**Background**

We build machines for glass processors and want a cutting line for laminated glass. Our customers now cut large laminated sheets by hand: two people lift each sheet from the rack, score both faces and part the film with a knife. This is slow and heavy work, and it spoils glass. The line must take a sheet from its rack, bring it to size and make one straight cut through both plies and the film. One operator runs it. We expect to sell 40 lines a year.

**Goals**

- Sheets up to 3,700 x 2,500 mm, from 3+3 to 8+8 mm, the heaviest 385 kg.
- Cut along the full 3,700 mm, scoring at 70 m/min or more.
- Set the cut-off length by itself from 300 to 1,600 mm, within 1 mm.
- Let one person shift and turn a sheet on the table by hand.
- If power fails or an emergency stop is pressed, hold a raised sheet for at least 5 minutes.
- Works cost of about €45,000 per line.

**Constraints**

- Customers' racks stay. Sheets stand on their long edge, 250 mm above the floor, leaning back 6°.
- Glass leaves at 910 mm above the floor, to match the tables that follow.
- The line, with rack and controls, fits a bay of 9 x 8 m with 3.5 m clear height. There is no crane over the bay.
- The line weighs at most 3,000 kg without its control desk.
- Supply: 380 V three-phase, at most 24 kW, and compressed air at 8 bar.
- Indoor workshop with glass splinters and cutting oil about.

## Design

## What a 385 kg sheet asks for

The sheet weighs 385 x 9.81 = 3.8 kN. It stands almost upright in the rack and must end up flat at 910 mm. The cut needs five actions on one line: score both faces, break each ply, soften the film, pull a gap, and cut the film. The glass must lie still meanwhile, so the tools travel and the sheet does not.

## Choices that shape the line

| Question | Taken | Weighed against it | Why that loses |
|---|---|---|---|
| Scoring two faces | Two opposed heads on a fixed bridge | One head, sheet turned over | Turns 385 kg and must find the first score again |
| Loading | Arms that tilt up between belts | Overhead suction gantry | A hanging 2.5 m sheet over a 0.91 m table takes 3.41 m before any frame or hoist |
| Driving the heads | Toothed belt | Ball screw | 70 m/min with a 20 mm lead needs 3,500 rpm; a 25 mm screw 4.5 m long whirls near 200 rpm |
| Keeping the stop beam square | One servo, cross shaft, two racks | A servo at each end | Costs a second servo, gearbox and drive |

In flow order stand the rack, loader, infeed table, bridge and outfeed table. The control desk stands beside them on castors.

## Fetching the sheet

Four arms carry twelve 180 mm cups rated 1,500 N each, 18 kN in all. With a friction of 0.5 along the upright glass, 9 kN is left against 3.8 kN.

- **Travel:** the trolley runs 600 mm on floor rails. It uses 493 mm to reach the front sheet; the rest follows the stack as it empties.
- **Reach:** 224 mm parallel links push the cups out 112 mm. Folding back lifts the sheet off the rack. The sheet needs 3.8 kN x 0.224 m = 0.85 kN m, and the cup bars about 0.12 more. The drive is rated at 1.25 kN m and its gear at 1.45.
- **Tilt:** with the arms flat, the sheet's centre lies up to 1.06 m from the pivot just before it settles on the belts, which takes 4.0 kN m. The arms weigh an estimated 320 kg and add less than 2.9. A 337 mm crank and 490 mm rod multiply the gear's 4.8 kN m by 2.7 there, giving 12.9. The tightest place is about 70° from upright, while the links are still partly pushed out. Sheet and arms then act at most 0.76 m out: (3.8 + 3.1) x 0.76 = 5.2 kN m, against 6.3 from the drive.

Flat and folded, the cups lie 18 mm below the belts, so the sheet rests on the belts alone.

All three axes have brakes. A 24 L vacuum reservoir has a check valve, and an outlet valve that keeps the cups on without current. With an assumed leak of 1 L/min, five minutes cost 5/24 = 0.21 bar.

## Moving and stopping the glass

Four belts, 900 mm apart, run through each table. Air hoses raise them 3 mm above the felt to feed and sink them below it for cutting. A 4 kW blower per table feeds air holes in the deck, so that the sheet can be moved by hand. A full sheet needs only 3,777 N / 9.25 m² = 408 Pa under it.

Five stops hang from a beam on the outfeed table. Their faces travel from 240 to 1,830 mm beyond the cut. A sensor sees the sheet 120 mm before the stops; from there the belts creep at 30 mm/s, limited to 500 N together. A narrow sheet can put nearly all of that on the near pinion, which twists the 25.4 mm cross shaft by 0.32 mm at the rack: 11.3 N m over 4.1 m, at a pinion radius of 22.5 mm. Clamp hubs let the fitter set the beam square.

## Cutting both plies and the film

Each head has a 750 W servo with a 5:1 gearbox. Its 24-tooth pulley gives 2.4 x 5 / 0.0382 = 314 N before losses, and the head runs at 80 m/min over 4,285 mm. Where a belt runs onto a pulley it would draw fingers in with up to three times that force, the servo's peak, so a folded hood covers each of the four pulleys, with a tongue between the belt's runs.

- **Scoring:** fully out, the opposed wheels remain 4 mm apart and cannot meet. They land 4 mm inside the sheet's edges, which a sensor finds first. Oil reaches each wheel through its hollow post.
- **Breaking:** the upper roller, then the lower, presses with up to 1,285 N. That bends a simply supported 177.8 x 228.6 x 5 mm bridge beam 0.4 mm at most.
- **Clamping:** two 50 mm cylinders pull a bar down with about 2,100 N, or 0.57 N/mm over 3,700 mm. The bar, 83 mm deep with its ribs, bends about 11 mm under this. Its lower edge therefore has 11 mm of camber, and an 8 mm sponge pad evens out the rest.
- **Softening:** a 9 kW infrared tube, lit over 3,750 mm, swings under the cut. Its aluminium channel grows 8.9 mm for 100 K. It is fixed at the middle and slides 6 mm each way on the other arms.
- **Parting:** up to 48 cups grip the cut-off piece and two cylinders pull it 10 mm away with about 3.4 kN. The cups' grip sets the limit: at an assumed 0.6 bar and a friction of 0.5, 48 x 118 N x 0.5 = 2.8 kN. What the warm film takes is to be tested. Three 76 x 12.7 mm ties join both tables to the bridge and close that force. A 0.6 mm blade then cuts the film.

## Made 40 times a year

At this number moulds, dies and castings do not pay. Even the 16 edge rollers per line come to only 640 a year, so they are turned.

| Pieces | Material | Process | What it asks of the shape |
|---|---|---|---|
| Frames, columns, beams, arms | S235 tube | Sawn, jig-drilled, welded, painted | Square cuts, holes in flat walls, capped ends |
| Rail and rack beds | S235 flat bar | Sawn, drilled, welded on, ground | Narrow raised faces, so no long frame needs milling |
| Carriage plates, side plates, tool holders | Aluminium 6061-T6 | Laser-cut, sawn or milled; anodised | Flat plates and simple blocks |
| Axles, drive and cross shafts | C45 bright bar | Sawn, drilled | One diameter, cross pins |
| Reach shafts | 42CrMo4 | Sawn, keyseated | Two halves joined by a key in the gearbox |
| Trunnions, crank hub | S355 | Turned | Steps that locate the welds |
| Cutter bodies | Brass C360 | Turned, reamed | Blind oil chamber |
| Covers, carcasses, doors | DC01 sheet | Laser-cut, folded, coated | Open corners |
| Decks | Plywood, felt | Sawn; laser-cut | Separate boards between the belts |
| Edge rollers, stop pucks | Acetal | Turned | Plain round forms |

Motors, profile rails, bearings, belts, cylinders, cups, valves and controls are bought.

## Cables and air among splinters

Energy chains serve both heads, the stop beam and the loader. The lower head's chain runs under its beam, out of the splinters. The lamp's leads run to its pivot axis, where they only twist. Heater and blowers never run together. The largest rated output is then the 9 kW heater plus 8.9 kW of other drives and pumps.

## Building and servicing it

1. Level the columns, fit the holding cups' row to the lower beam, bolt on both beams, ream the dowel holes through flange and column together, and fit the heads, then the hoods over their belts' pulleys.
2. Build each table on its feet. Fit the heater and the pulling cups' row while the outfeed's deck is open, then lay boards and felt.
3. Set the tables square in the slots of the ties, then fit the clamp bar.
4. Lower the loader onto its rails, then wire and pipe.

A wheel post comes out after one set screw. Deck boards lift off once their felt is peeled back from the screws.

## Check against the brief

| Target | Verdict |
|---|---|
| 3,700 mm cut, 3+3 to 8+8 | Met for travel and clearance: the blade holder clears 8+8 by 3.5 mm. Break quality to be tested |
| Scoring at 70 m/min | Met: 80 takes 80 / 0.24 x 5 = 1,667 rpm; the servo gives 750 W at 2,980 |
| Cut-off 300 to 1,600 mm | Met for the setting: 240 to 1,830. Missed for one operator: pieces under about 400 mm end short of where the outfeed belts rise above the felt, and are taken off by hand, at up to 385 x 0.4 / 2.5 = 62 kg. That is too much for one person: suction cups on the stop beam must draw them on, over the pulling cups raised without vacuum, until the outfeed belts carry them. Their number, lift and vacuum have to be worked out, and grip and chipped edges tested |
| Length within 1 mm | To be tested |
| Moved by hand | To be tested |
| Sheet held for 5 minutes | To be tested |
| Rack and 910 mm outlet | Outlet met: the felt lies at 910, and the feet adjust. Rack open: the trolley can follow a stack for 600 - 493 = 107 mm, and the buyer must say how deep the stacks are |
| Bay 9 x 8 m, 3.5 m high | Met without the fence: about 7.7 x 6.8 m, and 3.0 m with a sheet swinging |
| No crane | Met in use: the loader lifts the sheets. How beams and loader are lifted in under 3.5 m has to be worked out |
| Splinters and oil | Not shown: the lower head's rails and belt lie open below the cut. They need covers, which must be tried |
| 24 kW, 8 bar | Power met: with motors at an assumed 80%, 9 + 8.9 / 0.8 = 20 kW, or 16.9 / 0.8 = 21 with the blowers instead of the heater. Air not shown: the breakers' 1,285 N takes the full 8 bar, and regulators and valves lose some. The force that 8+8 needs, and the bore for it, have to be worked out |
| 3,000 kg | Missed: estimated 3,220 kg. The frames' tubes and plates must lose 220 kg and whatever the fence with its light curtains, the stop beam's suction cups, the edge support and the lower rails' covers add; how thin they can go has to be worked out against their stiffness |
| €45,000 | Not costed: parts and hours have to be priced. Sawn tube, ground beds, belt-driven heads and a single stop servo serve it |

Weak spots still open:

- The loader cannot shift a sheet sideways, so a full-width sheet must stand within a band about 50 mm wide in the rack. The buyer must be asked whether customers can keep to it; if not, the loader needs a side shift.
- A full sheet overhangs the last table belt by 738 mm. At 3+3 its edge sags over 4 mm, more than the 3 mm lift, and drags on the felt. A support beyond that belt must carry it.

The worst: there is no fence. The line must come with a fence with interlocked gates, and light curtains where the operator reaches the tables; their safe distances have to be worked out within the 1.3 m and 1.2 m that the bay leaves, and they add cost.

The model that follows does not yet have the fence with its light curtains, the suction cups for narrow pieces, the edge support, the lower rails' covers or the lighter frames. No line is released until all five are in and tried.

design.py (build123d, millimetres) builds the pieces and their assembly, and ends with product, the parts list, where each made piece names the folder of its shop programs. Its other words: bodies: what moves as one, the first standing still; joins: how the copies of a body hold; joints: a tree, each at 0 in the pose drawn; stops: copies that meet at the end of a range; loops: pins that close a linkage; couples: gears, screws, belts and cables; cables: drawn only; order: each copy with the way it comes from, and how far; show: about six seconds of the product at work; stands: false if it is held, hung or bolted down; mounted: what a wall, door or bench holds; beside: lies by the product; bends: pressed aside as the other moves; yearly: how many are made in a year; spec: the ratings, loads, sizes and flows of such a product; drives: what moves each axis; tools: tool points with their payload; tolerances: datums, sizes and fits that matter, by piece. Part 1 of 8:

FILE: design.py
"""Laminated glass cutting line for 3700 x 2500 sheets: tilting loader, infeed table, cutting bridge, outfeed table with stop beam, console.

x is the glass flow (0 on the cut line), y runs along the bridge (0 on the tables' near face), z is up.
"""
import math

from build123d import *


X, Y, Z = Vector(1, 0, 0), Vector(0, 1, 0), Vector(0, 0, 1)
ORIGIN = (0, 0, 0)
SIDES = (-1, 1)

SKIN, SHEET, PANEL, CAP, STRAP, GUSSET, PAD, PLATE, SLAB, THICK = 1.52, 1.9, 2.66, 3.04, 4.76, 6.35, 7.94, 9.53, 12.7, 19.05
SHAFT_D, AXLE_D = 25.4, 31.75
PITCH = {3: 0.5, 4: 0.7, 5: 0.8, 6: 1, 8: 1.25, 10: 1.5, 12: 1.75, 14: 2, 16: 2, 20: 2.5}
CLEAR = {3: 3.4, 4: 4.5, 5: 5.5, 6: 6.6, 8: 9, 10: 11, 12: 13.5, 16: 17.5, 20: 22}
NUT_H, WASHER_T = {16: 14.8}, {8: 1.6, 12: 2.5, 14: 2.5, 16: 3}
LEAD_IN, GROMMET_HOLE = 0.5, 20
RIVET_NUT_D, RIVET_NUT_HEAD, RIVET_NUT_L, CLINCH_HOLE = 7, 9.5, 12, 6.4  # M5 threads for tubes and sheets too thin to tap
SCREW_PAD, PAD_SCREWS, SMALL_PIN = (72, 30), 45, 6
STUD_FLANGE, EARTH_LUG = 2, (24, 1)
SERVO_KEY, REACH_KEY = (6, 3.5), (9.525, 5.3)  # square keys to DIN 6885 and ANSI B17.1: side, depth in the shaft

# Tables
PASS_Z, FELT_T, BOARD_T = 910, 3, 18
DECK_L, TABLE_W = 2000, 3900
INFEED_X, OUTFEED_X = -1170, 1290  # middles of the decks
DECK_Z = PASS_Z - FELT_T - BOARD_T
LEG, POST, SIDE_BEAM, EDGE = (101.6, 101.6, 3.2), (76.2, 76.2, 3.2), (101.6, 139.7, 3.2), (101.6, 50.8, 3.2)
LOW_RAIL, CROSS_RAIL, BEARER = (101.6, 101.6, 2.5), (50.8, 76.2, 2), (50.8, 50.8, 2.5)
RAIL_BEAM = (*SIDE_BEAM[:2], 5)
SIDE_BEAM_L, LEG_Z, CROSS_TOP = 2050, 160, 783
SIDE_BEAM_Z = DECK_Z - EDGE[1] - SIDE_BEAM[1] / 2
LEG_TOP = SIDE_BEAM_Z - SIDE_BEAM[1] / 2
INFEED_END, OUTFEED_END = INFEED_X - DECK_L / 2, OUTFEED_X + DECK_L / 2
INFEED_BEAM_X, OUTFEED_BEAM_X = INFEED_END + SIDE_BEAM_L / 2, OUTFEED_END - SIDE_BEAM_L / 2
CORNER_LEG = (139.7, 139.7, 3.2)  # at the end that takes the sheet from the loader
INFEED_LEGS = (INFEED_END + CORNER_LEG[0] / 2, -358)
OUTFEED_LEGS = (OUTFEED_END - SIDE_BEAM_L + LEG[0] / 2, OUTFEED_END - LEG[0] / 2)
EDGE_GAP = 110  # the edge tubes end this far from the cut line
GUIDE_Y, GUIDE_D, GUIDE_H, GUIDE_PIN = 62, 52, 32, (10, 25)
GUIDE_TAB = (50, 84)
INFEED_GUIDES = (*range(-2066, -700, 271), -588, -300)
OUTFEED_GUIDES = (160, *range(350, 2200, 304))
BEARER_XS = (-720, -240, 240, 720)  # the bearers are also the ducts of the air cushion
AIR_HOLE, AIR_PITCH, AIR_PORT = 3, 215, 32
AIR_SPIGOT, VACUUM_SPIGOT, SPIGOT_L, CUFF = (38.1, 2), (15.875, 2), 30, (-45, -4)
BOARD_EDGE, BOARD_SCREW_IN, BOARD_SINK = 104, 40, 11.2
BOARD_SEAM, FELT_SEAM, FELT_NOTCH = 25, 19, 60  # boards and felt close up to the belts; the felt is notched at the pulleys' flanges
END_BUFFER_YS, END_BUFFER_ARM, ARM_STUD_L = (950, 1380), 19.05, 12
BLOWER_FEET, PUMP_FEET, BED = (220, 200), (160, 110), (320, 300)
BLOWER_Y, PUMP_Y = 2400, 1500
STOP_STATION_Z = 620  # an emergency stop on each leg that faces the loader

# Belt conveyors: T10 belts on 36 teeth, 32 wide on the loader and 16 wide in the seams of the decks
BELTS, BELT_PITCH, BELT_W, BELT_BACK = 4, 900, 32, 2
TABLE_BELT_Y, LOADER_BELT_Y = 350, 295
PULLEY_D, PULLEY_W, PULLEY_HUB = 112.7, 37, 20
TABLE_BELT_W, TABLE_PULLEY_W = 16, 21
BELT_SUNK, BELT_RAISED = PASS_Z - 1.5, PASS_Z + 3  # the tables' belts at rest; the same at work, and the loader's
TABLE_SHAFT_Z, LOADER_SHAFT_Z = (top - BELT_BACK - PULLEY_D / 2 for top in (BELT_SUNK, BELT_RAISED))
TABLE_CENTRES, LOADER_CENTRES = 1860, 1580
BELT_BEAM, LOADER_BEAM, LOADER_BEAM_RISE, BELT_BEAM_SETBACK = (38.1, 76.2, 3), (38.1, 101.6, 2.5), 2.75, 80
LIFT_L, LIFT_W, LIFT_FLOOR, LIFT_STROKE, LIFT_SCREWS, LIFT_SLOT = 1640, 22, 9.8, 5, 1672, 8
CROSS_SETBACK = BELT_BEAM_SETBACK + POST[0] / 2
CHEEK_PAD_X, CHEEK_Y, CHEEK_H, CHEEK_SLOT = 128, BELT_BEAM[0] / 2 + PAD, 56, 18
BEARING_OFFSET, SHAFT_OVERHANG = 48, 45  # a bearing plate beside each pulley; a fifth in the middle carries the gearmotor
ROLLER_PITCH, ROLLER_LINKS, SPROCKET_TEETH, SPROCKET_D, SPROCKET_W, SPROCKET_HUB, SPROCKET_Y = 12.7, 54, 15, 66.2, 7.2, 20.8, 28  # 08B-1
PLATE_NOSE, PLATE_TOP, GUARD_Y, GUARD_SCREWS = 70, 26, 62, (-60, -260)
MOTOR_DROP, MOTOR_SLOT = (ROLLER_LINKS - SPROCKET_TEETH) * ROLLER_PITCH / 2, 10
FLANGE_BOLTS, FLANGE_BOLT, FLANGE_T, GEARMOTOR_BOLTS = 99, 14, 14, 82  # UCFL205; B14 flange, 115 bolt circle
BAYS = {  # y from and to, between the edge tubes and the belt beams
    "near": (EDGE[0], TABLE_BELT_Y - BELT_BEAM[0] / 2),
    "middle": (TABLE_BELT_Y + BELT_BEAM[0] / 2, TABLE_BELT_Y + BELT_PITCH - BELT_BEAM[0] / 2),
    "far": (TABLE_BELT_Y + (BELTS - 1) * BELT_PITCH + BELT_BEAM[0] / 2, TABLE_W - EDGE[0]),
}

# Size 20 profile rails; screwed at every second hole
RAIL_H, RAIL_SEAT, RAIL_PITCH, BLOCK_L, BLOCK_HOLES = 30, 9, 120, 77.5, (36, 32)
RAIL_BED, RAIL_BED_W, RACK_BED_W = 6, 25.4, 15.875  # the frames are too long for the mill, so their welded beds are ground
BUFFER_D, BUFFER_H, BUFFER_OUT = 30, 40, 42

# Servo belt drives
SERVO_PULLEY_D, SERVO_PULLEY_W, SERVO_HUB, SERVO_BELT_W = 74.5, 21, 16, 16
SERVO_SHAFT, SERVO_BOLTS, SERVO_PILOT, SERVO_TEETH, TOOTH_PITCH = 20, 70, 60, 24, 10
PULLEY_HOOD, HOOD_NOTCH, HOOD_SCREWS = (43, 53, 46, 61), (32, 34), 108  # from the pulley's axis: sides and closed end, the belt's end, depth, feet
CLAMP_HUB_D, CLAMP_HUB_SCREW, SLIT = 56, (6, 20, 19.5), 1.5

# Compact cylinders to ISO 21287: bore, stroke, body, length, bolt square, bolt, rod, rod thread
SMALL_CYLINDER = (32, 40, 47, 84, 32.5, 6, 12, 8)
PULL_CYLINDER = (63, 10, 77, 59, 56.5, 8, 16, 10)
CLAMP_CYLINDER = (50, 25, 64, 70, 46.5, 8, 16, 10)
CUP_LIFT = (32, 5, 47, 49, 32.5, 5, 12, 8)
ROD_OUT = 7

# Bridge, symmetric about the middle of the thinnest glass
MID_Z, BRIDGE_TOP, BRIDGE_FACE = 913, 1412, -106
COLUMN, BRIDGE_BEAM = (203.2, 152.4, PLATE), (177.8, 228.6, 5)
NEAR_COLUMN_Y, FAR_COLUMN_Y = -484, 4226
BRIDGE_Y, BRIDGE_SPAN = (NEAR_COLUMN_Y + FAR_COLUMN_Y) / 2, FAR_COLUMN_Y - NEAR_COLUMN_Y - COLUMN[1]
BEAM_FACE = BRIDGE_FACE - RAIL_BED
COLUMN_X, BEAM_X = BRIDGE_FACE - COLUMN[0] / 2, BEAM_FACE - BRIDGE_BEAM[0] / 2
BEAM_RISE, HEAD_RAILS, HEAD_RAIL_L = 342, 160, 4530
BEAM_FLANGE_H, BEAM_BOLTS, DOWEL = 308, (120, 264), 12
BASE_Z, BASE_PLATE, FLOOR_PLATE, BASE_STUDS, BASE_SHIFT = 110, (390, 440), (520, 600), (330, 380), (52, 72)
HEAD_IDLER_Y, HEAD_CENTRES, HEAD_BELT_X = -490, 4860, -85.5
SERVO_PLATE, SERVO_PLATE_SCREWS = (230, 124), (60, 98)
SERVO_PLATE_Y = 4246  # middle of its screws on the far column
HEAD_BUFFER_RISE, HEAD_BUFFER_IN, LIMIT_SPAN = 195, 31, 4486
JUNCTION_BOX, JUNCTION_Z, JUNCTION_SCREWS = (150, 490, 180), 410, 520
COLUMN_REGULATORS, COLUMN_VALVES, FITTING_X = tuple(range(1340, 900, -128)), (810, 745, 605, 540), 12
DUCT, DUCT_X, DUCT_SCREWS = (45, 45, 1200), -48, (260, 800, 1360)
CHAIN_X, HEAD_TRAY, HEAD_TRAYS, TRAY_SCREWS = -228, (92, 42, 1494), 3, (-600, 600)
HEAD_CHAIN_Y, HEAD_CHAIN, CHAIN_SCREWS = 1730, (260, 55, 72, 30), (-14, 24)  # chain: run, radius, width, height
HEAD_CHAIN_SAG, CHAIN_END, CHAIN_END_RISE = (800, 80), 40, 8  # y and depth of the sag; the moving end's cheeks, and the room for its screws
LOWER_CHAIN_X, LOWER_CHAIN, LOWER_TRAY = -160, (210, 38, 72, 30), (HEAD_TRAY[0], 24, HEAD_TRAY[2])  # under the lower beam, out of the splinters
TIE_YS, TIE_W, TIE_PAD, TIE_SCREWS, TIE_SLOT = (170, BRIDGE_Y, 3730), 76, (40, 72), 38, 24  # bars that tie both tables to the bridge

# Heads, drawn as the upper one about the middle of the glass; the lower one is the same, upside down
HEAD_Y = -240
CARRIAGE_W, CARRIAGE_Z, BLOCK_SPREAD = 280, (130, 490), 170
CARRIAGE_X = BRIDGE_FACE + RAIL_H
TOOL_PITCH, TOOL_STROKE, TOOL_TIP, TOOL_FACE = 88, 30, 28, 98
WHEEL_TIP, WHEEL_TRAIL = 32, 1.5  # at the end of both strokes the cutting wheels stay 4 apart
TOOL_CYLINDER, TOOL_SCREWS, HOLDER_SCREWS = (25, 62, 108, 10, 42), (24, 40), 44  # thickness, width, length, rods and their spread
BREAK_CYLINDER = (TOOL_CYLINDER[0] + 2 * GUSSET, 96, 115, 16, 56)
TOOL_BLOCK, TOOL_BLOCK_Z, TOOL_BLOCK_SCREWS = (44.45, 240, 69.85), 165, (75, 44)
HOLDER, CUTTER_D, CUTTER_SHANK, CUTTER_L, WHEEL_POST = (24, 60, 20), 20, 12, 34, 6
BREAK_D, BREAK_W = 44, 12
TOOL_LEG, BLADE_SCREWS, BLADE_X = (8, 24), (55, 68), 2  # the blade runs in the gap, clear of the edge that stays
ROLLER_LEG_END, BLADE_LEG_END = 40, 48  # right out, the blade's holder clears 8 + 8 glass by 3.5
HEAD_COVER_X, HEAD_COVER_Z, HEAD_COVER_SCREWS = 40, (130, 500), (160, 450)
BELT_CLAMP_SCREWS, BELT_CLAMP_Z = 60, BEAM_RISE + 48
TOW_SCREW_Z, TOW_Z, TOW_W, TOW_SCREWS = 472, 620, 60, 36
OILER_Z, OIL_TUBE_D, OIL_PORT, OIL_PORT_Z, POST_SCREW_Z = 330, 3, 5, -12, -27
POST_SEAT, OIL_CHAMBER, OIL_WAY, OIL_JET, OIL_FITTING_L = 18, 27, 2, 1, 13  # depths in the cutter body; bores of post and swivel
POST_SEAL, POST_GROOVE, POST_SEAL_Z = 1, (4.4, 1.4), 25  # cord; groove's diameter and width

# Clamp bar, on the side of the line that stays. Its camber flattens under the two cylinders, and the pad then presses 0.6 N/mm along a full sheet
CLAMP_X, CLAMP_BAR, CLAMP_PAD, CLAMP_SPAN = 62, (15.88, 57.15), 8, TABLE_W - EDGE[0]
RIB_L, RIB_H, CAMBER, RIB_SLOT_PITCH, RIB_SLOT = 1850, 26, 11, 850, (620, 10)
CLAMP_POST, CLAMP_POST_L = (19.05, 4), 40
CLAMP_BAR_Z = PASS_Z + CLAMP_PAD + RIB_H  # its underside, right down
SHELF_Z = CLAMP_BAR_Z - CLAMP_POST_L - CLAMP_CYLINDER[3] - ROD_OUT

# Along the cut line
LINE_L = 3680  # anvils and cup beams
ANVIL, ANVIL_X = (38.1, 22.225), 71
CUP_BEAM, CUP_H, CUP_PORT_Y = (76.2, 50.8, 3.2), 8.1, -300
FIXED_CUP_X, MOVING_CUP_X = -129, 235
HOLDING_CUPS, PULLING_CUPS = (24, 150, -16), (48, 75, -23)  # count, pitch, x on the beam; the shortest piece, 240, covers the pulling cups' lips
CUP_BEAM_Z = PASS_Z - CUP_LIFT[1] - CUP_H - CUP_BEAM[1] / 2  # sunk, as it is while glass is fed
CUP_LIFTS, CUP_SLEEVE, FORK_W, FORK_HORN = 2100, (12.7, 2), CUP_BEAM[0] + 1.2, 30
STAND_YS = (200, 940, 1600, 2300, 2960, 3700)
INNER_CROSS_X = OUTFEED_X - TABLE_CENTRES / 2 + CROSS_SETBACK
SLIDE_YS, SLIDE_X, SLIDE_RAIL_L, SLIDE_SEAT = (960, 1850, 2940), 320, 150, (50.8, 19.05)
SLIDE_SEAT_X = (235, INNER_CROSS_X + POST[0] / 2)
FORK_YS, PULL_YS, PULL_Z, PULL_LUG_X, PULL_SLEEVE = (1000, 2900), (1065, 2835), 820, 247, (19.05, 4)
HEATER_X, HEATER_Z, HEATER_SWING, HEATER_CHANNEL, HEATER_L = 110, 850, 90, (25.4, 25.4, 3.2), 3860
HEATER_RISE = PASS_Z - 1 - HEATER_CHANNEL[1] - HEATER_Z  # the channel's back above the shaft, at work
HEATER_BRACKETS, HEATER_ARMS, HEATER_ARM_T, HEATER_SCREWS = (250, 1450, 2450, 3600), (400, 1150, TABLE_W / 2, 2750, 3450), 24, 12
HEATER_SHAFT_Y, ACTUATOR_SCREWS, HEATER_EARTH_Y = (205, 3640), (56, 44), -1770
HEATER_SHOE, SHOE_PIN_DROP = (25.4, 12.7, 35), 24  # the channel is fast on the middle arm and slides 6 each way on the others
LAMP_L, LAMP_END, LAMP_D, LAMP_Z, LAMP_CLIPS, LAMP_CLIP_PITCH = 3810, 30, 10, 14, 6, 680  # lit from y = 75 to 3825
LAMP_LEADS, LEAD_BUSH, LEAD_HOLE, LEAD_HOLE_IN = LAMP_L - LAMP_END, (7, 12), 16, 2.5  # the holes let the channel grow 7 at each end

# Stop beam, drawn about its cross shaft
STOP_X, STOP_SHAFT_Z, STOP_RAIL_Z, PINION_Z, PINION_D = 2050, 1079, 820, 759, 45
GANTRY_W = TABLE_W + 2 * RAIL_BED  # between the rails' seats
STOP_RAIL_L, STOP_BUFFERS, STOP_BUFFER_Z, STOP_BLOCKS = 1920, 2010, 800, 130
RACK, RACK_L, RACK_PITCH = (15, 13.5), 1900, 360
RACK_Z = PINION_Z + PINION_D / 2 + 0.2 + RACK[1] / 2
STOP_BEAM, STOP_BEAM_X, STOP_BEAM_Z, STOP_BEAM_SCREWS = (76.2, 101.6, 3.2), -112, 1069, (44, 66)
SIDE_PLATE_W, SIDE_PLATE_Z, END_COVER_DEPTH, END_COVER_SCREWS = 336, (692, 1130), 100, (740, 980)
HOUSING_D, HOUSING_L, HOUSING_FLANGE, HOUSING_SCREWS, BALL_BEARING = 52, 40, (84, 10), 48, (20, 42, 12)  # 6004
STOP_BELT_OUT = RAIL_H + HOUSING_L + SERVO_HUB + SERVO_PULLEY_W / 2
PINION_KEYS, PINION_KEY_L = (16, 90), 22
SHAFT_COVER_L, SHAFT_COVER_YS, SHAFT_COVER_X, SHAFT_COVER_SCREWS = 1850, (970, 2890), (-98, 24), (-840, 0, 840)
APPROACH_Y, APPROACH_REACH = 465, 240  # the sensor that slows the belts sees the sheet 120 before the stops
STOP_YS, STOP_REACH, STOP_SCREW_Z, PUCK = (310, 620, 1280, 2370, 3440), 46, 1104, (50, 30)
STOP_SEAT_X = STOP_BEAM_X - STOP_BEAM[0] / 2 - PAD
PUCK_Z, PUCK_SEAT, STOP_CABLE_HOLE, STOP_TUBE_HOLE, STOP_SERVO_HOLES = BELT_RAISED + 1, 10, 48, 68, (3700, 3660)
STOP_TOP = PUCK_Z + PUCK[1] + SMALL_CYLINDER[1] + ROD_OUT + SMALL_CYLINDER[3]
STOP_TRAY, STOP_TRAY_Z, STOP_CHAIN_AT, STOP_CHAIN = (90, 20, 1030), 180, (330, -60), (1650, 50, 44, 34)
STOP_CHAIN_CLIMB = ((140, 62), 150, (330, 28))  # out of the tray: a bend of radius and angle, a straight, and a bend to upright

# Air fittings on the tables' near beams: x of each
INFEED_REGULATORS, INFEED_VALVES, OUTFEED_REGULATORS, OUTFEED_VALVES = (-1920, -1510, -1230), (-1750, -1630), (440,), (655, 840)
INFEED_FITTING_Z, OUTFEED_FITTING_Z, FITTING_SCREWS = 775, 545, 52
VALVE_PANEL, VALVE_PANEL_X, VALVE_PANEL_Z, VALVE_PANEL_SCREWS, VALVE_BANK_SCREWS = (470, 330), -775, 660, 400, 420
VALVE_BANK_Z, TIE_RAIL, TIE_RAIL_Z, TIE_RAIL_IN = 680, (50.8, 101.6, 2.5), 575, 8
TRUNKING, TRUNKING_X, TRUNKING_Z, TRUNKING_SCREWS = (40, 40, 460), 665, 520, 400
TRUNKING_SLOT = 14  # base perforation to DIN 43659
TRUNKING_OUTLETS = (-TRUNKING_SCREWS / 2, -70, 130, TRUNKING_SCREWS / 2)

# Loader trolley
LOADER_SHAFT_X, ARM_OFFSET = -2260, 130
ARM_YS = [LOADER_BELT_Y + ARM_OFFSET + k * BELT_PITCH for k in range(BELTS)]
LOADER_Y, LOADER_W = (ARM_YS[0] + ARM_YS[-1]) / 2, ARM_YS[-1] - ARM_YS[0] + 2 * ARM_OFFSET
TRACK, TRACK_GAUGE, TRAVEL, WHEEL_D, WHEEL_W, WHEEL_HUB = (50.8, 50.8, 4), 1500, 600, 160, 52, (60, 30)
AXLE_XS, AXLE_SPAN, SLEEPER, TRACK_STOP_H = (-4130, -2520), 1364, (100, 180), 150
TRACK_X = (AXLE_XS[0] - TRAVEL - WHEEL_D / 2 - BUFFER_H, AXLE_XS[1] + WHEEL_D / 2 + BUFFER_H)  # faces of the end stops
AXLE_BLOCK, PIVOT_BLOCK = (AXLE_D, 47.6, 167, 48, 127, 18, 14), (50, 57.2, 206, 60, 159, 21, 16)  # UCP207-20, UCP210: bore, height, length, width, bolts, foot, bolt
AXLE_Z = PLATE + TRACK[1] + WHEEL_D / 2
CHASSIS, CHASSIS_X = (76.2, 152.4, 3.2), (-4225, -2330)
CHASSIS_Z = AXLE_Z + AXLE_BLOCK[1] + SLAB
CHASSIS_TOP = CHASSIS_Z + CHASSIS[1]
CHASSIS_CROSS_XS = (LOADER_SHAFT_X - LOADER_CENTRES + CROSS_SETBACK, -3400, LOADER_SHAFT_X - CROSS_SETBACK)
WORM_BOLTS, TRAVEL_MOTOR_Y, LOADER_PUMP_AT = 76, 860, (sum(CHASSIS_CROSS_XS[:2]) / 2, 750, CHASSIS_TOP)
TANK, TANK_FEET, TANK_AT = (200, 850), (200, 200), (LOADER_PUMP_AT[0], 1900, CHASSIS_TOP)
BEARING_POST, LIMIT_SWITCH_H, FLAG_W, FLAG_GAP, OVERRUN = (50.8, 76.2, 3.2), 31, 40, 5, 10

# Tilting arms, drawn upright about the pivot with the cups toward -x
PIVOT_X, PIVOT_Z, LEAN = -4120, 660, 6
PEDESTAL, TORSION, TORSION_L, TRUNNION_COLLAR = (203.2, 76.2, 4.5), (114.3, 114.3, GUSSET), 2820, 62
TORSION_Z = -45  # the beam lies below its trunnions to clear the reach gearbox
TORSION_TOP, SADDLE_W, SADDLE_TOP = TORSION_Z + TORSION[1] / 2, 156, 86
ARM, ARM_TOP, CUP_BAR, CUP_BAR_Z = (101.6, 76.2, 3.2), 1130, (50.8, 76.2, 3.2), (170, 1714)
LINK_ZS, LINK_L, LINK_ANGLE, LINK_R, LEVER_T, REACH = (130, 1080), 224, 30, 32, 38, 60
BAR_X, LINK_RISE = -LINK_L * math.sin(math.radians(LINK_ANGLE)), LINK_L * math.cos(math.radians(LINK_ANGLE))
LINK_PIN, PIN_BUSH, SHAFT_BUSH, BUSH_FLANGE, CROSS_PIN = 20, 23, 50, 1.5, 10
PIN_BOSS, SHAFT_BOSS, BOSS_L, PIN_BUSH_L, SHAFT_BUSH_L = 34, 62, 76, 20, 25  # steel bosses welded through the tubes, with a bronze bush in each end
LINK_FACE = 40  # half a pivot's width, with 1 of end play
LOADER_CUP_ZS, LOADER_CUP_D, LOADER_CUP_H = (238, 948, 1603), 180, 98
PROBE_BAR, PROBE_Z = 2, 470
REACH_MOTOR_Y, REACH_DEPTH, REACH_BOLTS, ARM_HOSE_X, ARM_HOSE_Z = 1810, 140, 152, 26, 220
REACH_BOX, REACH_WORM, REACH_MOTOR_X, REACH_MOTOR_SIZE = ((-100, 275), (-170, 90)), (110, 130), -94, (120, 305)  # the box along and across the arms, from the shaft
REACH_SHAFT_D, REACH_KEY_L, REACH_JOINT_Y = 44.45, 170, REACH_MOTOR_Y - REACH_DEPTH / 2  # its two halves meet on one key in the gearbox
LUG_Y, LUG_R, LUG_ANGLE, FORK_GAP, TILT_PIN = 2600, 360, 10, 40.5, 25
CRANK_X, CRANK_R, CRANK_HUB, CRANK_SHAFT, CRANK_KEY = -3670, 337, (110, 90), 70, (20, 12)  # key to DIN 6885
KEYWAY_TOP = CRANK_SHAFT / 2 + 4.9
TILT_ROD_L, TILT_ROD, ROD_BUSH = 490, (38, 56), 32
GEAR_HEIGHT, GEAR_FEET, GEAR_Y, GEAR_BED_X, GEAR_BED_W = 190, (300, 170), 2790, (-3860, -3365), 228.6
CRANK_Z = CHASSIS_TOP + THICK + GEAR_HEIGHT

# Loader cabinet, drawn about the middle of its back
CABINET, CABINET_X, CABINET_Z, CABINET_SCREWS = (1300, 330, 550), -3118, 512, (1160, 440)
CABINET_Y = LOADER_BELT_Y - CHASSIS[0] / 2 - POST[1]
HANGER, HANGER_TOP, CABINET_ENTRIES, CABINET_ENTRY_Y = (*POST[:2], PAD), 770, (-330, -200), -110
DOOR_DEPTH, DOOR_GAP, LIP, HINGE_IN, HINGE_SCREW_IN = 20, 3, 22, 90, 36
HINGE_PIN, DOOR_SWING, LOCK_TURN, LOCK_SQUARE = (10, 7), 110, 90, 8  # the pin from the carcass's side and front
MULLION_W, MULLION_TAB, MULLION_Y, REBATE = 36, 34, DOOR_DEPTH + SKIN, (24, 200)
LOCK_DEPTH = MULLION_Y + STRAP + 0.4
CABINET_DOOR = ((CABINET[0] - 2 * SHEET - 3 * DOOR_GAP) / 2, CABINET[2] - 2 * LIP - 2 * DOOR_GAP)
CABINET_FILTER, CABINET_FILTER_AT, ISOLATOR_AT, LOCK_IN = (190, 190), (-20, -60), (-25, 130), 35
LOADER_CHAIN, LOADER_CHAIN_AT, LOADER_CHAIN_X = (500, 88, 120, 40), (260, -76), -3060  # the moving end on the cabinet; the fixed end
LOADER_TRAY, LOADER_CHAIN_IN = (170, 16, 760), -140  # the chain's fixed end, from the middle of its tray
CHAIN_SHELF = (120, 140, CABINET_Z - CABINET[2] / 2 - SHEET - PLATE - 2 * LOADER_CHAIN[1] + CHAIN_END_RISE)
LOUVRES, LOUVRE_PITCH, LOUVRE = 8, 28, (110, 8)

# Console, drawn facing -y about the middle of its back on the floor
CONSOLE_AT, CONSOLE_TURN = (-772, -1632, 0), 92
CONSOLE_W, CONSOLE_D, CONSOLE_Z, CONSOLE_TOP = 1040, 577, 85, 1155
CONSOLE_FLAT, DESK_FROM, DESK_Z = 225, 430, 887
CONSOLE_SILL = CONSOLE_Z + PAD
CONSOLE_DOOR = ((CONSOLE_W - 2 * SHEET - 3 * DOOR_GAP) / 2, DESK_Z - LIP - CONSOLE_SILL - 2 * DOOR_GAP)
FAN_YS, FAN_Z, FAN_HOLE, FAN_SCREWS, VENT_Z, VENT = (-125, -452), 663, 112, 105, 275, (122, 122)
CONDUIT_AT, CONDUIT_D, GLAND_HOLE = (-78, 134), 42, 50.5
FIELD_GLAND_YS, SUPPLY_GLAND_Y, MAIN_ISOLATOR_AT = (-255, -330, -405, -480), -180, (-380, 760)  # in the side toward the line
CASTORS, CASTOR_Y, CASTOR_SCREWS = (950, 488), -279, 46
SCREEN, SCREEN_AT, METER, METER_ATS = (232, 165), (20, -170), (100, 100), ((-295, -148), (320, -148))  # across and down the slope
BEZEL, SWITCH_HOLE, SWITCH_XS, STOP_BUTTON_X, SWITCH_Y = 4, 22.3, (-340, -200, 5), 215, -503
TOWER_AT, TOWER_SCREWS = (410, -62), 72

# Switchgear on the mounting plates: (width, height, depth), then each one's place
CONSOLE_PLATE, CONSOLE_PLATE_AT, CABINET_PLATE, PLATE_STANDOFF = (900, 700), (0, -150, 530), (1060, 440), 27  # the console's weight lies between its castors
SWITCHGEAR = {
    "breaker": (75, 130, 70), "contactor": (55, 85, 95), "safety relay": (23, 100, 115), "power supply": (60, 125, 115), "plc": (175, 90, 80),
    "servo drive": (60, 165, 160), "inverter": (72, 142, 145), "heater relay": (75, 105, 110), "terminal strip": (420, 45, 45), "io module": (110, 90, 75),
    "branch breaker": (45, 90, 75),
}
CONSOLE_GEAR = {
    "breaker": [(-395, 240)], "contactor": [(x, 240) for x in range(-315, -54, 65)], "safety relay": [(35, 240)], "power supply": [(100, 240)], "plc": [(260, 240)],
    "servo drive": [(-400, 0), (-325, 0), (-250, 0)], "inverter": [(-160, 0), (-70, 0)], "heater relay": [(58, 0)], "terminal strip": [(-150, -240)],
    "branch breaker": [(x, 0) for x in range(122, 411, 48)],
}
CABINET_GEAR = {
    "contactor": [(340, 90), (260, 90)], "io module": [(150, 90)], "branch breaker": [(-45, 90), (45, 90)],
    "inverter": [(-440, 90), (-340, 90), (-240, 90), (-140, 90)], "terminal strip": [(0, -130)],
}

# What lies about the line
PEDALS = ((490, -235, 0), (690, -250, 0))
GLASS_T, WORK_X, WORK_W, FEED = 10.8, (-1600, 835), 700, 500
CLAMP_OPEN = CLAMP_CYLINDER[1] - GLASS_T
STACK_AT, STACK_W, STACK_HEIGHTS = (-4920, 1405, 250), 2400, (1630, 1470)

# Materials and finishes
STEEL, SHEET_STEEL, SHAFT_STEEL, ALUMINIUM, ACETAL = "mild steel S235", "steel DC01", "steel C45", "aluminium 6061-T6", "acetal (POM)"
WHITE, CREAM, COVER_GREY, DARK_GREY, BLACK = "#dcdde2 paint", "#dcd8c4 paint", "#c3c5bf paint", "#3a3c3e paint", "#1c1c1e paint"
FELT_GREY, CHAIN_BLACK = "#2a2a29", "#2c2d30 plastic"
ZINC, BRIGHT, ANODISED, IVORY, BLACK_PLASTIC, GREY_PLASTIC = "zinc steel", "bright steel", "aluminium", "#e2ddc8 plastic", "black plastic", "#8b8f94 plastic"

PIECES = {}


def title(make):
    words = make.__name__.split("_")[1:]
    return " ".join(w.capitalize() if k == 0 or w[1:2].isdigit() else w for k, w in enumerate(words))


def made(material, finish, **more):
    """Lists the piece below as made in the shop."""
    def listed(make):
        PIECES[title(make)] = {"folder": make.__name__[5:], "material": material, "finish": finish, **more}
        return make
    return listed


def bought(name, material=None, finish=None, grams=None, **more):
    """Lists the piece below as bought."""
    def listed(make):
        given = {"material": material, "finish": finish, "grams": grams}
        PIECES[title(make)] = {"bought": name, **{k: v for k, v in given.items() if v}, **more}
        return make
    return listed


# ---------------------------------------------------------------- Patterns, sketches and features


def across(way, at=ORIGIN):
    """The sketch plane square to an axis: (y, z) across X, (x, z) across Y, (x, y) across Z."""
    plane = Plane.YZ if abs(way.X) else Plane.XZ if abs(way.Y) else Plane.XY
    return Plane(at, plane.x_dir, plane.z_dir)


def row(count, pitch):
    return [(k - (count - 1) / 2) * pitch for k in range(count)]


def pair(way, spread, at=ORIGIN):
    return [Vector(at) + way * s * spread / 2 for s in SIDES]


def four(way, spread, at=ORIGIN):
    """The corners of a rectangle or square that lies across an axis."""
    u, v = spread if isinstance(spread, tuple) else (spread, spread)
    return [across(way, at).from_local_coords((a * u / 2, b * v / 2)) for a in SIDES for b in SIDES]


def about(size, middle=0):
    return middle - size / 2, middle + size / 2


def hollow(section, way, at=ORIGIN):
    """Section of a rectangular tube."""
    width, height, wall = section
    with BuildSketch(across(way, at)) as sketch:
        RectangleRounded(width, height, 2 * wall)
        RectangleRounded(width - 2 * wall, height - 2 * wall, wall, mode=Mode.SUBTRACT)
    return sketch.sketch


def outline(way, corners, radius=0, at=ORIGIN):
    """A polygon with rounded corners."""
    area = sum(a[0] * b[1] - a[1] * b[0] for a, b in zip(corners, [*corners[1:], corners[0]]))
    with BuildSketch(across(way, at)) as sketch:
        Polygon(*(corners if area > 0 else corners[::-1]), align=None)
        if radius:
            fillet(sketch.vertices(), radius)
    return sketch.sketch


def oblong(way, u, v, radius=0, at=ORIGIN):
    return outline(way, [(u[0], v[0]), (u[1], v[0]), (u[1], v[1]), (u[0], v[1])], radius, at)


def link_outline(length, root, tip):
    """Two eyes, the second straight above the first, joined by their tangents; across Y."""
    sine = (root - tip) / length
    cosine = math.sqrt(1 - sine**2)
    low, high = (root * cosine, root * sine), (tip * cosine, length + tip * sine)
    with BuildSketch(across(Y)) as sketch:
        with BuildLine():
            ThreePointArc((-low[0], low[1]), (0, -root), low)
            Line(low, high)
            ThreePointArc(high, (0, length + tip), (-high[0], high[1]))
            Line((-high[0], high[1]), (-low[0], low[1]))
        make_face()
    return sketch.sketch


def folded(way, corners, thickness, at=ORIGIN):
    """Section of a bent sheet that lies to the left of the line through the corners."""
    radius = thickness * (1.25 if thickness > 6 else 1)
    points = [Vector(c) for c in corners]
    runs = [(b - a).normalized() for a, b in zip(points, points[1:])]
    turns = list(zip([runs[0], *runs], [*runs, runs[-1]]))
    others = [p + Z.cross(a + b) * thickness / (1 + a.dot(b)) for p, (a, b) in zip(points, turns)]
    with BuildSketch(across(way, at)) as sketch:
        Polygon(*[(p.X, p.Y) for p in points + others[::-1]], align=None)
        for point, other, (a, b) in list(zip(points, others, turns))[1:-1]:
            outer, inner = (point, other) if a.cross(b).Z > 0 else (other, point)
            fillet(sketch.vertices().sort_by_distance(inner)[0], radius)
            fillet(sketch.vertices().sort_by_distance(outer)[0], radius + thickness)
    return sketch.sketch


def slots(way, places, length, width, turn=0):
    with BuildSketch(across(way)) as sketch:
        with Locations(*places):
            SlotOverall(length, width, turn)
    return sketch.sketch


def hexagon(flats, z=0):
    with BuildSketch(Plane.XY.offset(z)) as sketch:
        RegularPolygon(flats / 2, 6, major_radius=False)
    return sketch.sketch


def half_section(outside, inside=(), edge=LEAD_IN):
    """Half section of a turned piece from steps of (diameter, z from, z to), with both ends chamfered."""
    def side(steps, inward):
        points = [(d / 2, z) for d, *ends in steps for z in ends]
        (r0, z0), (r1, z1) = points[0], points[-1]
        return [(r0 - inward, z0), (r0, z0 + edge), *points[1:-1], (r1, z1 - edge), (r1 - inward, z1)]
    bore = side(inside, -edge) if inside else [(0, outside[0][1]), (0, outside[-1][2])]
    return outline(Y, side(outside, edge) + bore[::-1])


def block(x, y, z, mode=Mode.ADD):
    with Locations((sum(x) / 2, sum(y) / 2, sum(z) / 2)):
        Box(abs(x[1] - x[0]), abs(y[1] - y[0]), abs(z[1] - z[0]), mode=mode)


def boss(d, points, way, length, mode=Mode.ADD):
    with Locations(*[Plane(p, z_dir=way).location for p in points]):
        Cylinder(d / 2, length, align=(Align.CENTER, Align.CENTER, Align.MIN), mode=mode)


def drill(d, points, way, depth):
    boss(d, points, way, depth, Mode.SUBTRACT)


def tap_blind(d, points, way, depth):
    """A blind thread, with its core hole three pitches deeper."""
    drill(round(d - PITCH[d], 1), points, way, depth + 3 * PITCH[d])
    drill(d, points, way, depth)


def rivet_holes(points, way, wall):
    """Countersunk, so that the rivet nuts lie flush."""
    with Locations(*[Plane(p, z_dir=-way).location for p in points]):
        CounterSinkHole(RIVET_NUT_D / 2, RIVET_NUT_HEAD / 2, wall, 90)


def keyseat(d, key, length, at, along, out):
    """A round-ended seat in a shaft, about a point of its axis."""
    side, depth = key
    with BuildSketch(Plane(Vector(at) + out * (d / 2 - depth), along, out)) as sketch:
        SlotOverall(length, side)
    return sketch.sketch


def key_top(d, key):
    return d / 2 - key[1] + key[0]


def keyway_top(d, key):
    return key_top(d, key) + 0.2


def pan(width, height, depth, thickness):
    """A sheet across Y, its face on y = 0, with four flanges folded toward +y and open corners."""
    flat_w, flat_h = width / 2 - 2 * thickness, height / 2 - 2 * thickness
    extrude(folded(Z, [(-width / 2, depth), (-width / 2, 0), (width / 2, 0), (width / 2, depth)], thickness), flat_h, both=True)
    extrude(folded(X, [(depth, height / 2), (0, height / 2), (0, -height / 2), (depth, -height / 2)], thickness), flat_w, both=True)


def threads(d, points, way, depth, male=False, pitch=None):
    return [{"male": male, "d": d, "pitch": pitch or PITCH[d], "from": tuple(Vector(p)), "to": tuple(Vector(p) + way * depth)} for p in points]


# ---------------------------------------------------------------- Standard parts


def cap_screw(d, length):
    head, key = {3: (5.5, 2.5), 4: (7, 3), 5: (8.5, 4), 6: (10, 5), 8: (13, 6), 10: (16, 8), 12: (18, 10), 14: (21, 12), 16: (24, 14)}[d]
    with BuildPart() as screw:
        boss(d, [ORIGIN], -Z, length)
        boss(head, [ORIGIN], Z, d)
        extrude(hexagon(key, d), -0.55 * d, mode=Mode.SUBTRACT)
    return screw.part


def button_screw(d, length):
    with BuildPart() as screw:
        revolve(outline(Y, [(0, -length), (d / 2, -length), (d / 2, 0), (0.95 * d, 0), (0.86 * d, 0.22 * d), (0.4 * d, 0.55 * d), (0, 0.55 * d)]), Axis.Z)
        extrude(hexagon(0.6 * d, 0.55 * d), -0.35 * d, mode=Mode.SUBTRACT)
    return screw.part


def sunk_screw(d, length):
    with BuildPart() as screw:
        revolve(outline(Y, [(0, -length), (d / 2, -length), (d / 2, -0.62 * d), (1.12 * d, 0), (0, 0)]), Axis.Z)
        extrude(hexagon(0.6 * d), -0.44 * d, mode=Mode.SUBTRACT)
    return screw.part


def set_screw(d, length):
    with BuildPart() as screw:
        boss(d, [ORIGIN], -Z, length)
        chamfer(screw.edges().sort_by(Axis.Z)[0], 0.6)
        extrude(hexagon(d / 2), -0.4 * length, mode=Mode.SUBTRACT)
    return screw.part


def shoulder_screw(d, length, thread, thread_l, head, head_h):
    with BuildPart() as screw:
        revolve(half_section([(thread, -length - thread_l, -length), (d - 0.04, -length, 0), (head, 0, head_h)]), Axis.Z)
        extrude(hexagon(d / 2, head_h), -0.6 * head_h, mode=Mode.SUBTRACT)
    return screw.part


def hex_nut(d, flats, height):
    with BuildPart() as nut:
        extrude(hexagon(flats), height)
        drill(d, [ORIGIN], Z, height)
    return nut.part


def lock_nut(d, flats, height, overall):
    with BuildPart() as nut:
        extrude(hexagon(flats), height)
        boss(0.9 * flats, [ORIGIN], Z, overall)
        drill(d, [ORIGIN], Z, overall)
    return nut.part


def ring(outer, bore, z):
    with BuildPart() as part:
        revolve(half_section([(outer, *z)], [(bore, *z)] if bore else (), 0.3), Axis.Z)
    return part.part


@bought("ISO4762 M3x16")
def make_screw_m3x16():
    return cap_screw(3, 16)


@bought("ISO4762 M4x8")
def make_screw_m4x8():
    return cap_screw(4, 8)


@bought("ISO4762 M4x12")
def make_screw_m4x12():
    return cap_screw(4, 12)


@bought("ISO4762 M5x8")
def make_screw_m5x8():
    return cap_screw(5, 8)


@bought("ISO4762 M5x12")
def make_screw_m5x12():
    return cap_screw(5, 12)


@bought("ISO4762 M5x16")
def make_screw_m5x16():
    return cap_screw(5, 16)


@bought("ISO4762 M5x18")
def make_screw_m5x18():
    return cap_screw(5, 18)


@bought("ISO4762 M5x20")
def make_screw_m5x20():
    return cap_screw(5, 20)


@bought("ISO4762 M5x25")
def make_screw_m5x25():
    return cap_screw(5, 25)


@bought("ISO4762 M5x40")
def make_screw_m5x40():
    return cap_screw(5, 40)


@bought("ISO4762 M5x45")
def make_screw_m5x45():
    return cap_screw(5, 45)


@bought("ISO4762 M5x60")
def make_screw_m5x60():
    return cap_screw(5, 60)


@bought("ISO4762 M6x12")
def make_screw_m6x12():
    return cap_screw(6, 12)


@bought("ISO4762 M6x16")
def make_screw_m6x16():
    return cap_screw(6, 16)


@bought("ISO4762 M6x20")
def make_screw_m6x20():
    return cap_screw(6, 20)


@bought("ISO4762 M6x25")
def make_screw_m6x25():
    return cap_screw(6, 25)


@bought("ISO4762 M8x12")
def make_screw_m8x12():
    return cap_screw(8, 12)


@bought("ISO4762 M8x16")
def make_screw_m8x16():
    return cap_screw(8, 16)


@bought("ISO4762 M8x20")
def make_screw_m8x20():
    return cap_screw(8, 20)


@bought("ISO4762 M8x25")
def make_screw_m8x25():
    return cap_screw(8, 25)


@bought("ISO4762 M8x35")
def make_screw_m8x35():
    return cap_screw(8, 35)


@bought("ISO4762 M10x25")
def make_screw_m10x25():
    return cap_screw(10, 25)


@bought("ISO4762 M10x45")
def make_screw_m10x45():
    return cap_screw(10, 45)


@bought("ISO4762 M10x110")
def make_screw_m10x110():
    return cap_screw(10, 110)


@bought("ISO4762 M10x130")
def make_screw_m10x130():
    return cap_screw(10, 130)


@bought("ISO4762 M12x25")
def make_screw_m12x25():
    return cap_screw(12, 25)


@bought("ISO4762 M12x30")
def make_screw_m12x30():
    return cap_screw(12, 30)


@bought("ISO4762 M14x25")
def make_screw_m14x25():
    return cap_screw(14, 25)


@bought("ISO4762 M14x30")
def make_screw_m14x30():
    return cap_screw(14, 30)


@bought("ISO4762 M16x35")
def make_screw_m16x35():
    return cap_screw(16, 35)


@bought("ISO4762 M16x40")
def make_screw_m16x40():
    return cap_screw(16, 40)


@bought("ISO4762 M16x45")
def make_screw_m16x45():
    return cap_screw(16, 45)


@bought("ISO7380 M4x12")
def make_button_screw_m4x12():
    return button_screw(4, 12)


@bought("ISO7380 M5x10")
def make_button_screw_m5x10():
    return button_screw(5, 10)


@bought("ISO7380 M5x12")
def make_button_screw_m5x12():
    return button_screw(5, 12)


@bought("ISO7380 M6x10")
def make_button_screw_m6x10():
    return button_screw(6, 10)


@bought("ISO7380 M8x70")
def make_button_screw_m8x70():
    return button_screw(8, 70)


@bought("ISO4026 M4x6")
def make_set_screw_m4x6():
    return set_screw(4, 6)


@bought("ISO4026 M6x6")
def make_set_screw_m6x6():
    return set_screw(6, 6)


@bought("ISO4026 M8x10")
def make_set_screw_m8x10():
    return set_screw(8, 10)


@bought("ISO10642 M5x30")
def make_sunk_screw_m5x30():
    return sunk_screw(5, 30)


@bought("ISO4032 M16")
def make_nut_m16():
    return hex_nut(16, 24, NUT_H[16])


@bought("ISO4035 M16")
def make_thin_nut_m16():
    return hex_nut(16, 24, 8)


@bought("ISO4032 M4")
def make_nut_m4():
    return hex_nut(4, 7, 3.2)


@bought("ISO4032 M6")
def make_nut_m6():
    return hex_nut(6, 10, 5.2)


@bought("ISO10511 M4")
def make_lock_nut_m4():
    return lock_nut(4, 7, 3.2, 5)


@bought("ISO7040 M6")
def make_lock_nut_m6():
    return lock_nut(6, 10, 5.2, 7)


@bought("ISO7040 M16")
def make_lock_nut_m16():
    return lock_nut(16, 24, NUT_H[16], 19.6)


@bought("blind rivet nut M5, countersunk head, knurled, for walls of 1.5 to 4", "steel", ZINC, 2, threads=threads(5, [(0, 0, -RIVET_NUT_L)], Z, RIVET_NUT_L / 2))
def make_rivet_nut():
    """Drawn without the collar that setting folds behind the wall"""
    with BuildPart() as nut:
        r, head, end = RIVET_NUT_D / 2, RIVET_NUT_HEAD / 2, -RIVET_NUT_L
        revolve(outline(Y, [(head, 0), (r, r - head), (r, end), (2.5, end), (2.5, end / 2), (2.8, end / 2), (2.8, 0)]), Axis.Z)
    return nut.part


@bought("CLINCH M5")
def make_clinch_nut():
    with BuildPart() as nut:
        boss(8.7, [ORIGIN], Z, 2)
        boss(CLINCH_HOLE, [ORIGIN], -Z, 0.9)
        Hole(2.5)
    return nut.part


@bought("weld-on earth stud M6 x 10 with flange", "steel", "copper", 5, threads=threads(6, [(0, 0, STUD_FLANGE)], Z, 10, True))
def make_earth_stud():
    with BuildPart() as stud:
        revolve(half_section([(14, 0, STUD_FLANGE), (6, STUD_FLANGE, STUD_FLANGE + 10)]), Axis.Z)
    return stud.part


@bought("weld stud M8 x 12 with flange", "steel", "copper", 8, threads=threads(8, [(0, 0, STUD_FLANGE)], Z, ARM_STUD_L, True))
def make_arm_stud():
    with BuildPart() as stud:
        revolve(half_section([(16, 0, STUD_FLANGE), (8, STUD_FLANGE, STUD_FLANGE + ARM_STUD_L)]), Axis.Z)
    return stud.part


@bought("crimp ring terminal M6, 4 to 6 mm2", "copper", ZINC, 2)
def make_earth_lug():
    with BuildPart() as lug:
        length, thick = EARTH_LUG
        boss(12, [ORIGIN], Z, thick)
        block((0, 14), about(5), (0, thick))
        boss(5.6, [(11, 0, 3)], X, length - 11)
        drill(6.4, [ORIGIN], Z, thick)
    return lug.part


@bought("ISO7089 M8")
def make_washer_m8():
    return ring(16, 8.4, (0, WASHER_T[8]))


@bought("ISO7089 M12")
def make_washer_m12():
    return ring(24, 13, (0, WASHER_T[12]))


@bought("ISO7089 M14")
def make_washer_m14():
    return ring(28, 15, (0, WASHER_T[14]))


@bought("ISO7089 M16")
def make_washer_m16():
    return ring(30, 17, (0, WASHER_T[16]))


@bought("ROD M16x150")
def make_levelling_stud():
    return ring(16, 0, (-150, 0))


@bought("ISO2338 12x24")
def make_dowel():
    return ring(DOWEL + 0.018, 0, (0, 24))  # m6


@bought("spring pin ISO 8752 10 x 60", "spring steel", "blackened steel", 24)
def make_cross_pin():
    """Drawn as driven in; it springs open by 0.5."""
    return ring(CROSS_PIN + 0.04, 6, about(60))


@bought("spring pin ISO 8752 6 x 45", "spring steel", "blackened steel", 6)
def make_small_cross_pin():
    return ring(SMALL_PIN + 0.04, 3.6, about(45))


def parallel_key(d, key, length):
    """In its seat on top of a shaft along x."""
    with BuildPart() as part:
        extrude(keyseat(d, key, length - 0.2, ORIGIN, X, Z), key[0])
    return part.part


@bought("parallel key 6 x 6 x 22, round ends", SHAFT_STEEL, BRIGHT, 6)
def make_pinion_key():
    return parallel_key(SERVO_SHAFT, SERVO_KEY, PINION_KEY_L)

@bought("parallel key 9.525 x 9.525 x 38, round ends", SHAFT_STEEL, BRIGHT, 25)
def make_lever_key():
    return parallel_key(REACH_SHAFT_D, REACH_KEY, LEVER_T)


@bought("parallel key 9.525 x 9.525 x 170, round ends", SHAFT_STEEL, BRIGHT, 120)
def make_reach_key():
    return parallel_key(REACH_SHAFT_D, REACH_KEY, REACH_KEY_L)


@bought("shoulder screw ISO 7379 10 x 25, M8", "alloy steel", ZINC, 28, threads=threads(8, [(0, 0, -GUIDE_PIN[1])], -Z, 13, True))
def make_guide_pin():
    return shoulder_screw(*GUIDE_PIN, 8, 13, 16, 7)


@bought("shoulder screw ISO 7379 20 x 80, M16", "alloy steel", "blackened steel", 290, threads=threads(16, [(0, 0, -80)], -Z, 22, True))
def make_lever_pin():
    return shoulder_screw(LINK_PIN, 80, 16, 22, 30, 14)


@bought("shoulder screw ISO 7379 20 x 90, M16", "alloy steel", ZINC, 315, threads=threads(16, [(0, 0, -90)], -Z, 22, True))
def make_link_pin():
    return shoulder_screw(LINK_PIN, 90, 16, 22, 30, 14)


@bought("levelling foot M16 x 160, steel base 100, 1500 kg", "steel", ZINC, 800, threads=threads(16, [(0, 0, 40)], Z, 150, True))
def make_foot():
    with BuildPart() as foot:
        revolve(outline(Y, [(0, 0), (50, 0), (50, 12), (18, 26), (8, 26), (8, 190), (0, 190)]), Axis.Z)
        extrude(hexagon(24, 26), 14)
    return foot.part


@bought("rubber grommet for a 20 mm hole, 20 x 15, 3 mm panel", "rubber", "black rubber", 2)
def make_grommet():
    """Both flanges are alike; the inner one is drawn pinched, as it passes the hole"""
    with BuildPart() as grommet:
        revolve(half_section([(GROMMET_HOLE + 1, -5.2, -3.2), (GROMMET_HOLE, -3.2, 0), (GROMMET_HOLE + 5, 0, 2)], [(15, -5.2, 2)]), Axis.Z)
    return grommet.part


def stud_buffer():
    with BuildPart() as buffer:
        revolve(half_section([(8, -10, 0), (BUFFER_D, 0, BUFFER_H)]), Axis.Z)
    return buffer.part


@bought("rubber buffer 30 x 40, stud M8", "rubber", "#b59a55 plastic", 45, threads=threads(8, [ORIGIN], -Z, 10, True))
def make_buffer():
    return stud_buffer()


@bought("non-marking rubber buffer 30 x 40, stud M8", "rubber", IVORY, 45, threads=threads(8, [ORIGIN], -Z, 10, True))
def make_end_buffer():
    """Keeps a piece that is tipped off the outfeed's end away from the boards' edge."""
    return stud_buffer()


# ---------------------------------------------------------------- Bought bearings, guides and belts

FLANGE_UNIT = "oval flanged bearing unit UCFL205-16, shaft 25.4, bolts 99 apart"
AXLE_UNIT, PIVOT_UNIT = "pillow block bearing UCP207-20, shaft 31.75", "pillow block bearing UCP210, shaft 50"
RAIL_UNIT = "profile rail and carriage 20, standard, cut to length, 17.8 kN"
BELT_IDLER, HEAD_IDLER = "idler pulley T10, 36 teeth, with sealed ball bearings and axle", "idler pulley T10, 24 teeth, with sealed ball bearings and sleeve"
FLANGE_GRUB, BLOCK_GRUB, GRUB_L = 31, 26, 6  # the grub screws along the inner rings


@bought(FLANGE_UNIT, "cast iron", "#6d7378 paint", 535)
def make_flange_bearing():
    with BuildPart() as housing:
        extrude(outline(Z, [(-65, -12), (-14, -34), (14, -34), (65, -12), (65, 12), (14, 34), (-14, 34), (-65, 12)], 10), FLANGE_T)
        boss(64, [ORIGIN], Z, 26)
        drill(SHAFT_D + 2 * GRUB_L + 0.1, [ORIGIN], Z, 26)
        drill(44.1, [(0, 0, 9.95)], Z, 12.1)
        drill(FLANGE_BOLT + 2, pair(X, FLANGE_BOLTS), Z, FLANGE_T)
    return housing.part


@bought(FLANGE_UNIT, "bearing steel 100Cr6", BRIGHT, 86, threads=threads(6, [(0, SHAFT_D / 2, FLANGE_GRUB)], Y, GRUB_L))
def make_flange_bearing_ring():
    with BuildPart() as inner:
        rim = SHAFT_D + 2 * GRUB_L
        revolve(half_section([(rim, 2, 10), (44, 10, 22), (rim, 22, 36)], [(SHAFT_D, 2, 36)]), Axis.Z)
        drill(6, [(0, 0, FLANGE_GRUB)], Y, rim)
    return inner.part


def pillow_housing(bore, height, length, width, bolts, foot, bolt):
    """Shaft along z, foot toward -y."""
    with BuildPart() as housing:
        extrude(oblong(Y, about(length), about(width), 10, (0, -height, 0)), foot, dir=Y)
        extrude(outline(Z, [(-height, -height + foot), (height, -height + foot), (height - 6, 0), (6 - height, 0)]), 15, both=True)
        boss(2 * height - 4, [(0, 0, -18)], Z, 36)
        drill(bore + 2 * GRUB_L + 0.1, [(0, 0, -width)], Z, 2 * width)
        drill(bore + 22.1, [(0, 0, -8.05)], Z, 16.1)
        drill(bolt + 3, pair(X, bolts, (0, -height, 0)), Y, foot)
    return housing.part


def pillow_ring(bore):
    with BuildPart() as inner:
        rim = bore + 2 * GRUB_L
        revolve(half_section([(rim, -19, -8), (bore + 22, -8, 8), (rim, 8, 33)], [(bore, -19, 33)]), Axis.Z)
        drill(6, [(0, 0, BLOCK_GRUB)], Y, rim)
    return inner.part


@bought(AXLE_UNIT, "cast iron", "#6d7378 paint", 1350)
def make_axle_bearing():
    return pillow_housing(*AXLE_BLOCK)


@bought(AXLE_UNIT, "bearing steel 100Cr6", BRIGHT, 250, threads=threads(6, [(0, AXLE_D / 2, BLOCK_GRUB)], Y, GRUB_L))
def make_axle_bearing_ring():
    return pillow_ring(AXLE_D)


@bought(PIVOT_UNIT, "cast iron", WHITE, 2300)
def make_pivot_bearing():
    return pillow_housing(*PIVOT_BLOCK)


@bought(PIVOT_UNIT, "bearing steel 100Cr6", BRIGHT, 400, threads=threads(6, [(0, PIVOT_BLOCK[0] / 2, BLOCK_GRUB)], Y, GRUB_L))
def make_pivot_bearing_ring():
    return pillow_ring(PIVOT_BLOCK[0])


@bought("BEARING 6004")
def make_bearing_outer_ring():
    return ring(BALL_BEARING[1], 27.1, (0, BALL_BEARING[2]))


@bought("BEARING 6004")
def make_bearing_inner_ring():
    return ring(27, BALL_BEARING[0], (0, BALL_BEARING[2]))


def flanged_bush(bore, outer, length, flange):
    """Its flange lies on z = 0."""
    with BuildPart() as bush:
        revolve(half_section([(outer, -length, 0), (flange, 0, BUSH_FLANGE)], [(bore, -length, BUSH_FLANGE)]), Axis.Z)
    return bush.part


@bought("wrapped bronze flanged bush ISO 3547, 20 x 23 x 21.5, with graphite-filled pockets", "phosphor bronze", "bronze", 22)
def make_pin_bush():
    return flanged_bush(LINK_PIN + 0.06, PIN_BUSH + 0.04, PIN_BUSH_L, 30)


@bought("sintered bronze bush 25 x 32 x 38", "sintered bronze", "bronze", 85)
def make_rod_bush():
    return ring(ROD_BUSH + 0.04, TILT_PIN + 0.02, about(TILT_ROD[0]))


def rail_section(play=0):
    half = [(10 + play, -play), (10 + play, 8), (7.3 + play, 10), (7.3 + play, 12), (10 + play, 14), (10 + play, 17.5 + play)]
    return outline(X, half + [(-u, v) for u, v in half[::-1]])


def rail_screws(length):
    return row(int((length - 30) // RAIL_PITCH) + 1, RAIL_PITCH)


def profile_rail(length):
    with BuildPart() as rail:
        extrude(rail_section(), length / 2, both=True)
        with Locations(*[(x, 0, 17.5) for x in rail_screws(length)]):
            CounterBoreHole(3, 4.75, 17.5 - RAIL_SEAT)
    return rail.part


@bought(RAIL_UNIT, "bearing steel", "ground steel", 10010)
def make_head_rail():
    return profile_rail(HEAD_RAIL_L)


@bought(RAIL_UNIT, "bearing steel", "ground steel", 4240)
def make_stop_rail():
    return profile_rail(STOP_RAIL_L)


@bought(RAIL_UNIT, "bearing steel", "ground steel", 330)
def make_slide_rail():
    return profile_rail(SLIDE_RAIL_L)


@bought(RAIL_UNIT, "bearing steel", "ground steel", 300, threads=threads(5, four(Z, BLOCK_HOLES, (0, 0, RAIL_H)), -Z, 7))
def make_rail_block():
    with BuildPart() as carriage:
        block(about(50.5), about(44), (4.6, RAIL_H))
        block(about(BLOCK_L), about(42), (4.6, RAIL_H - 1.5))
        extrude(rail_section(0.05), BLOCK_L, both=True, mode=Mode.SUBTRACT)
        drill(5, four(Z, BLOCK_HOLES, (0, 0, RAIL_H)), -Z, 7)
    return carriage.part


def toothed_wheel(d, teeth, width, bore, hub=0):
    """A flanged T10 pulley about z, its hub toward +z. Without a hub it has the race of an idler."""
    with BuildPart() as wheel:
        Cylinder(d / 2, width - 3)
        with PolarLocations(d / 2, teeth):
            Box(5.2, 4.5, width - 3, mode=Mode.SUBTRACT)
        boss(d + 3, [(0, 0, -width / 2), (0, 0, width / 2 - 1.5)], Z, 1.5)
        if hub:
            boss(bore + 20, [(0, 0, width / 2)], Z, hub - 1)
            boss(bore + 6, [(0, 0, width / 2)], Z, hub)
        else:
            drill(bore + 8.1, [(0, 0, -6.05)], Z, 12.1)
        drill(bore, [(0, 0, -width / 2)], Z, width + hub)
        if hub:
            chamfer(wheel.edges().filter_by(GeomType.CIRCLE).filter_by(lambda edge: abs(2 * edge.radius - bore) < 0.01), LEAD_IN)
    return wheel.part


def hub_thread(bore, width, hub):
    return threads(8, [(0, bore / 2, (width + hub) / 2)], Y, 10)


PULLEY_PIN_Z = (PULLEY_W + PULLEY_HUB) / 2
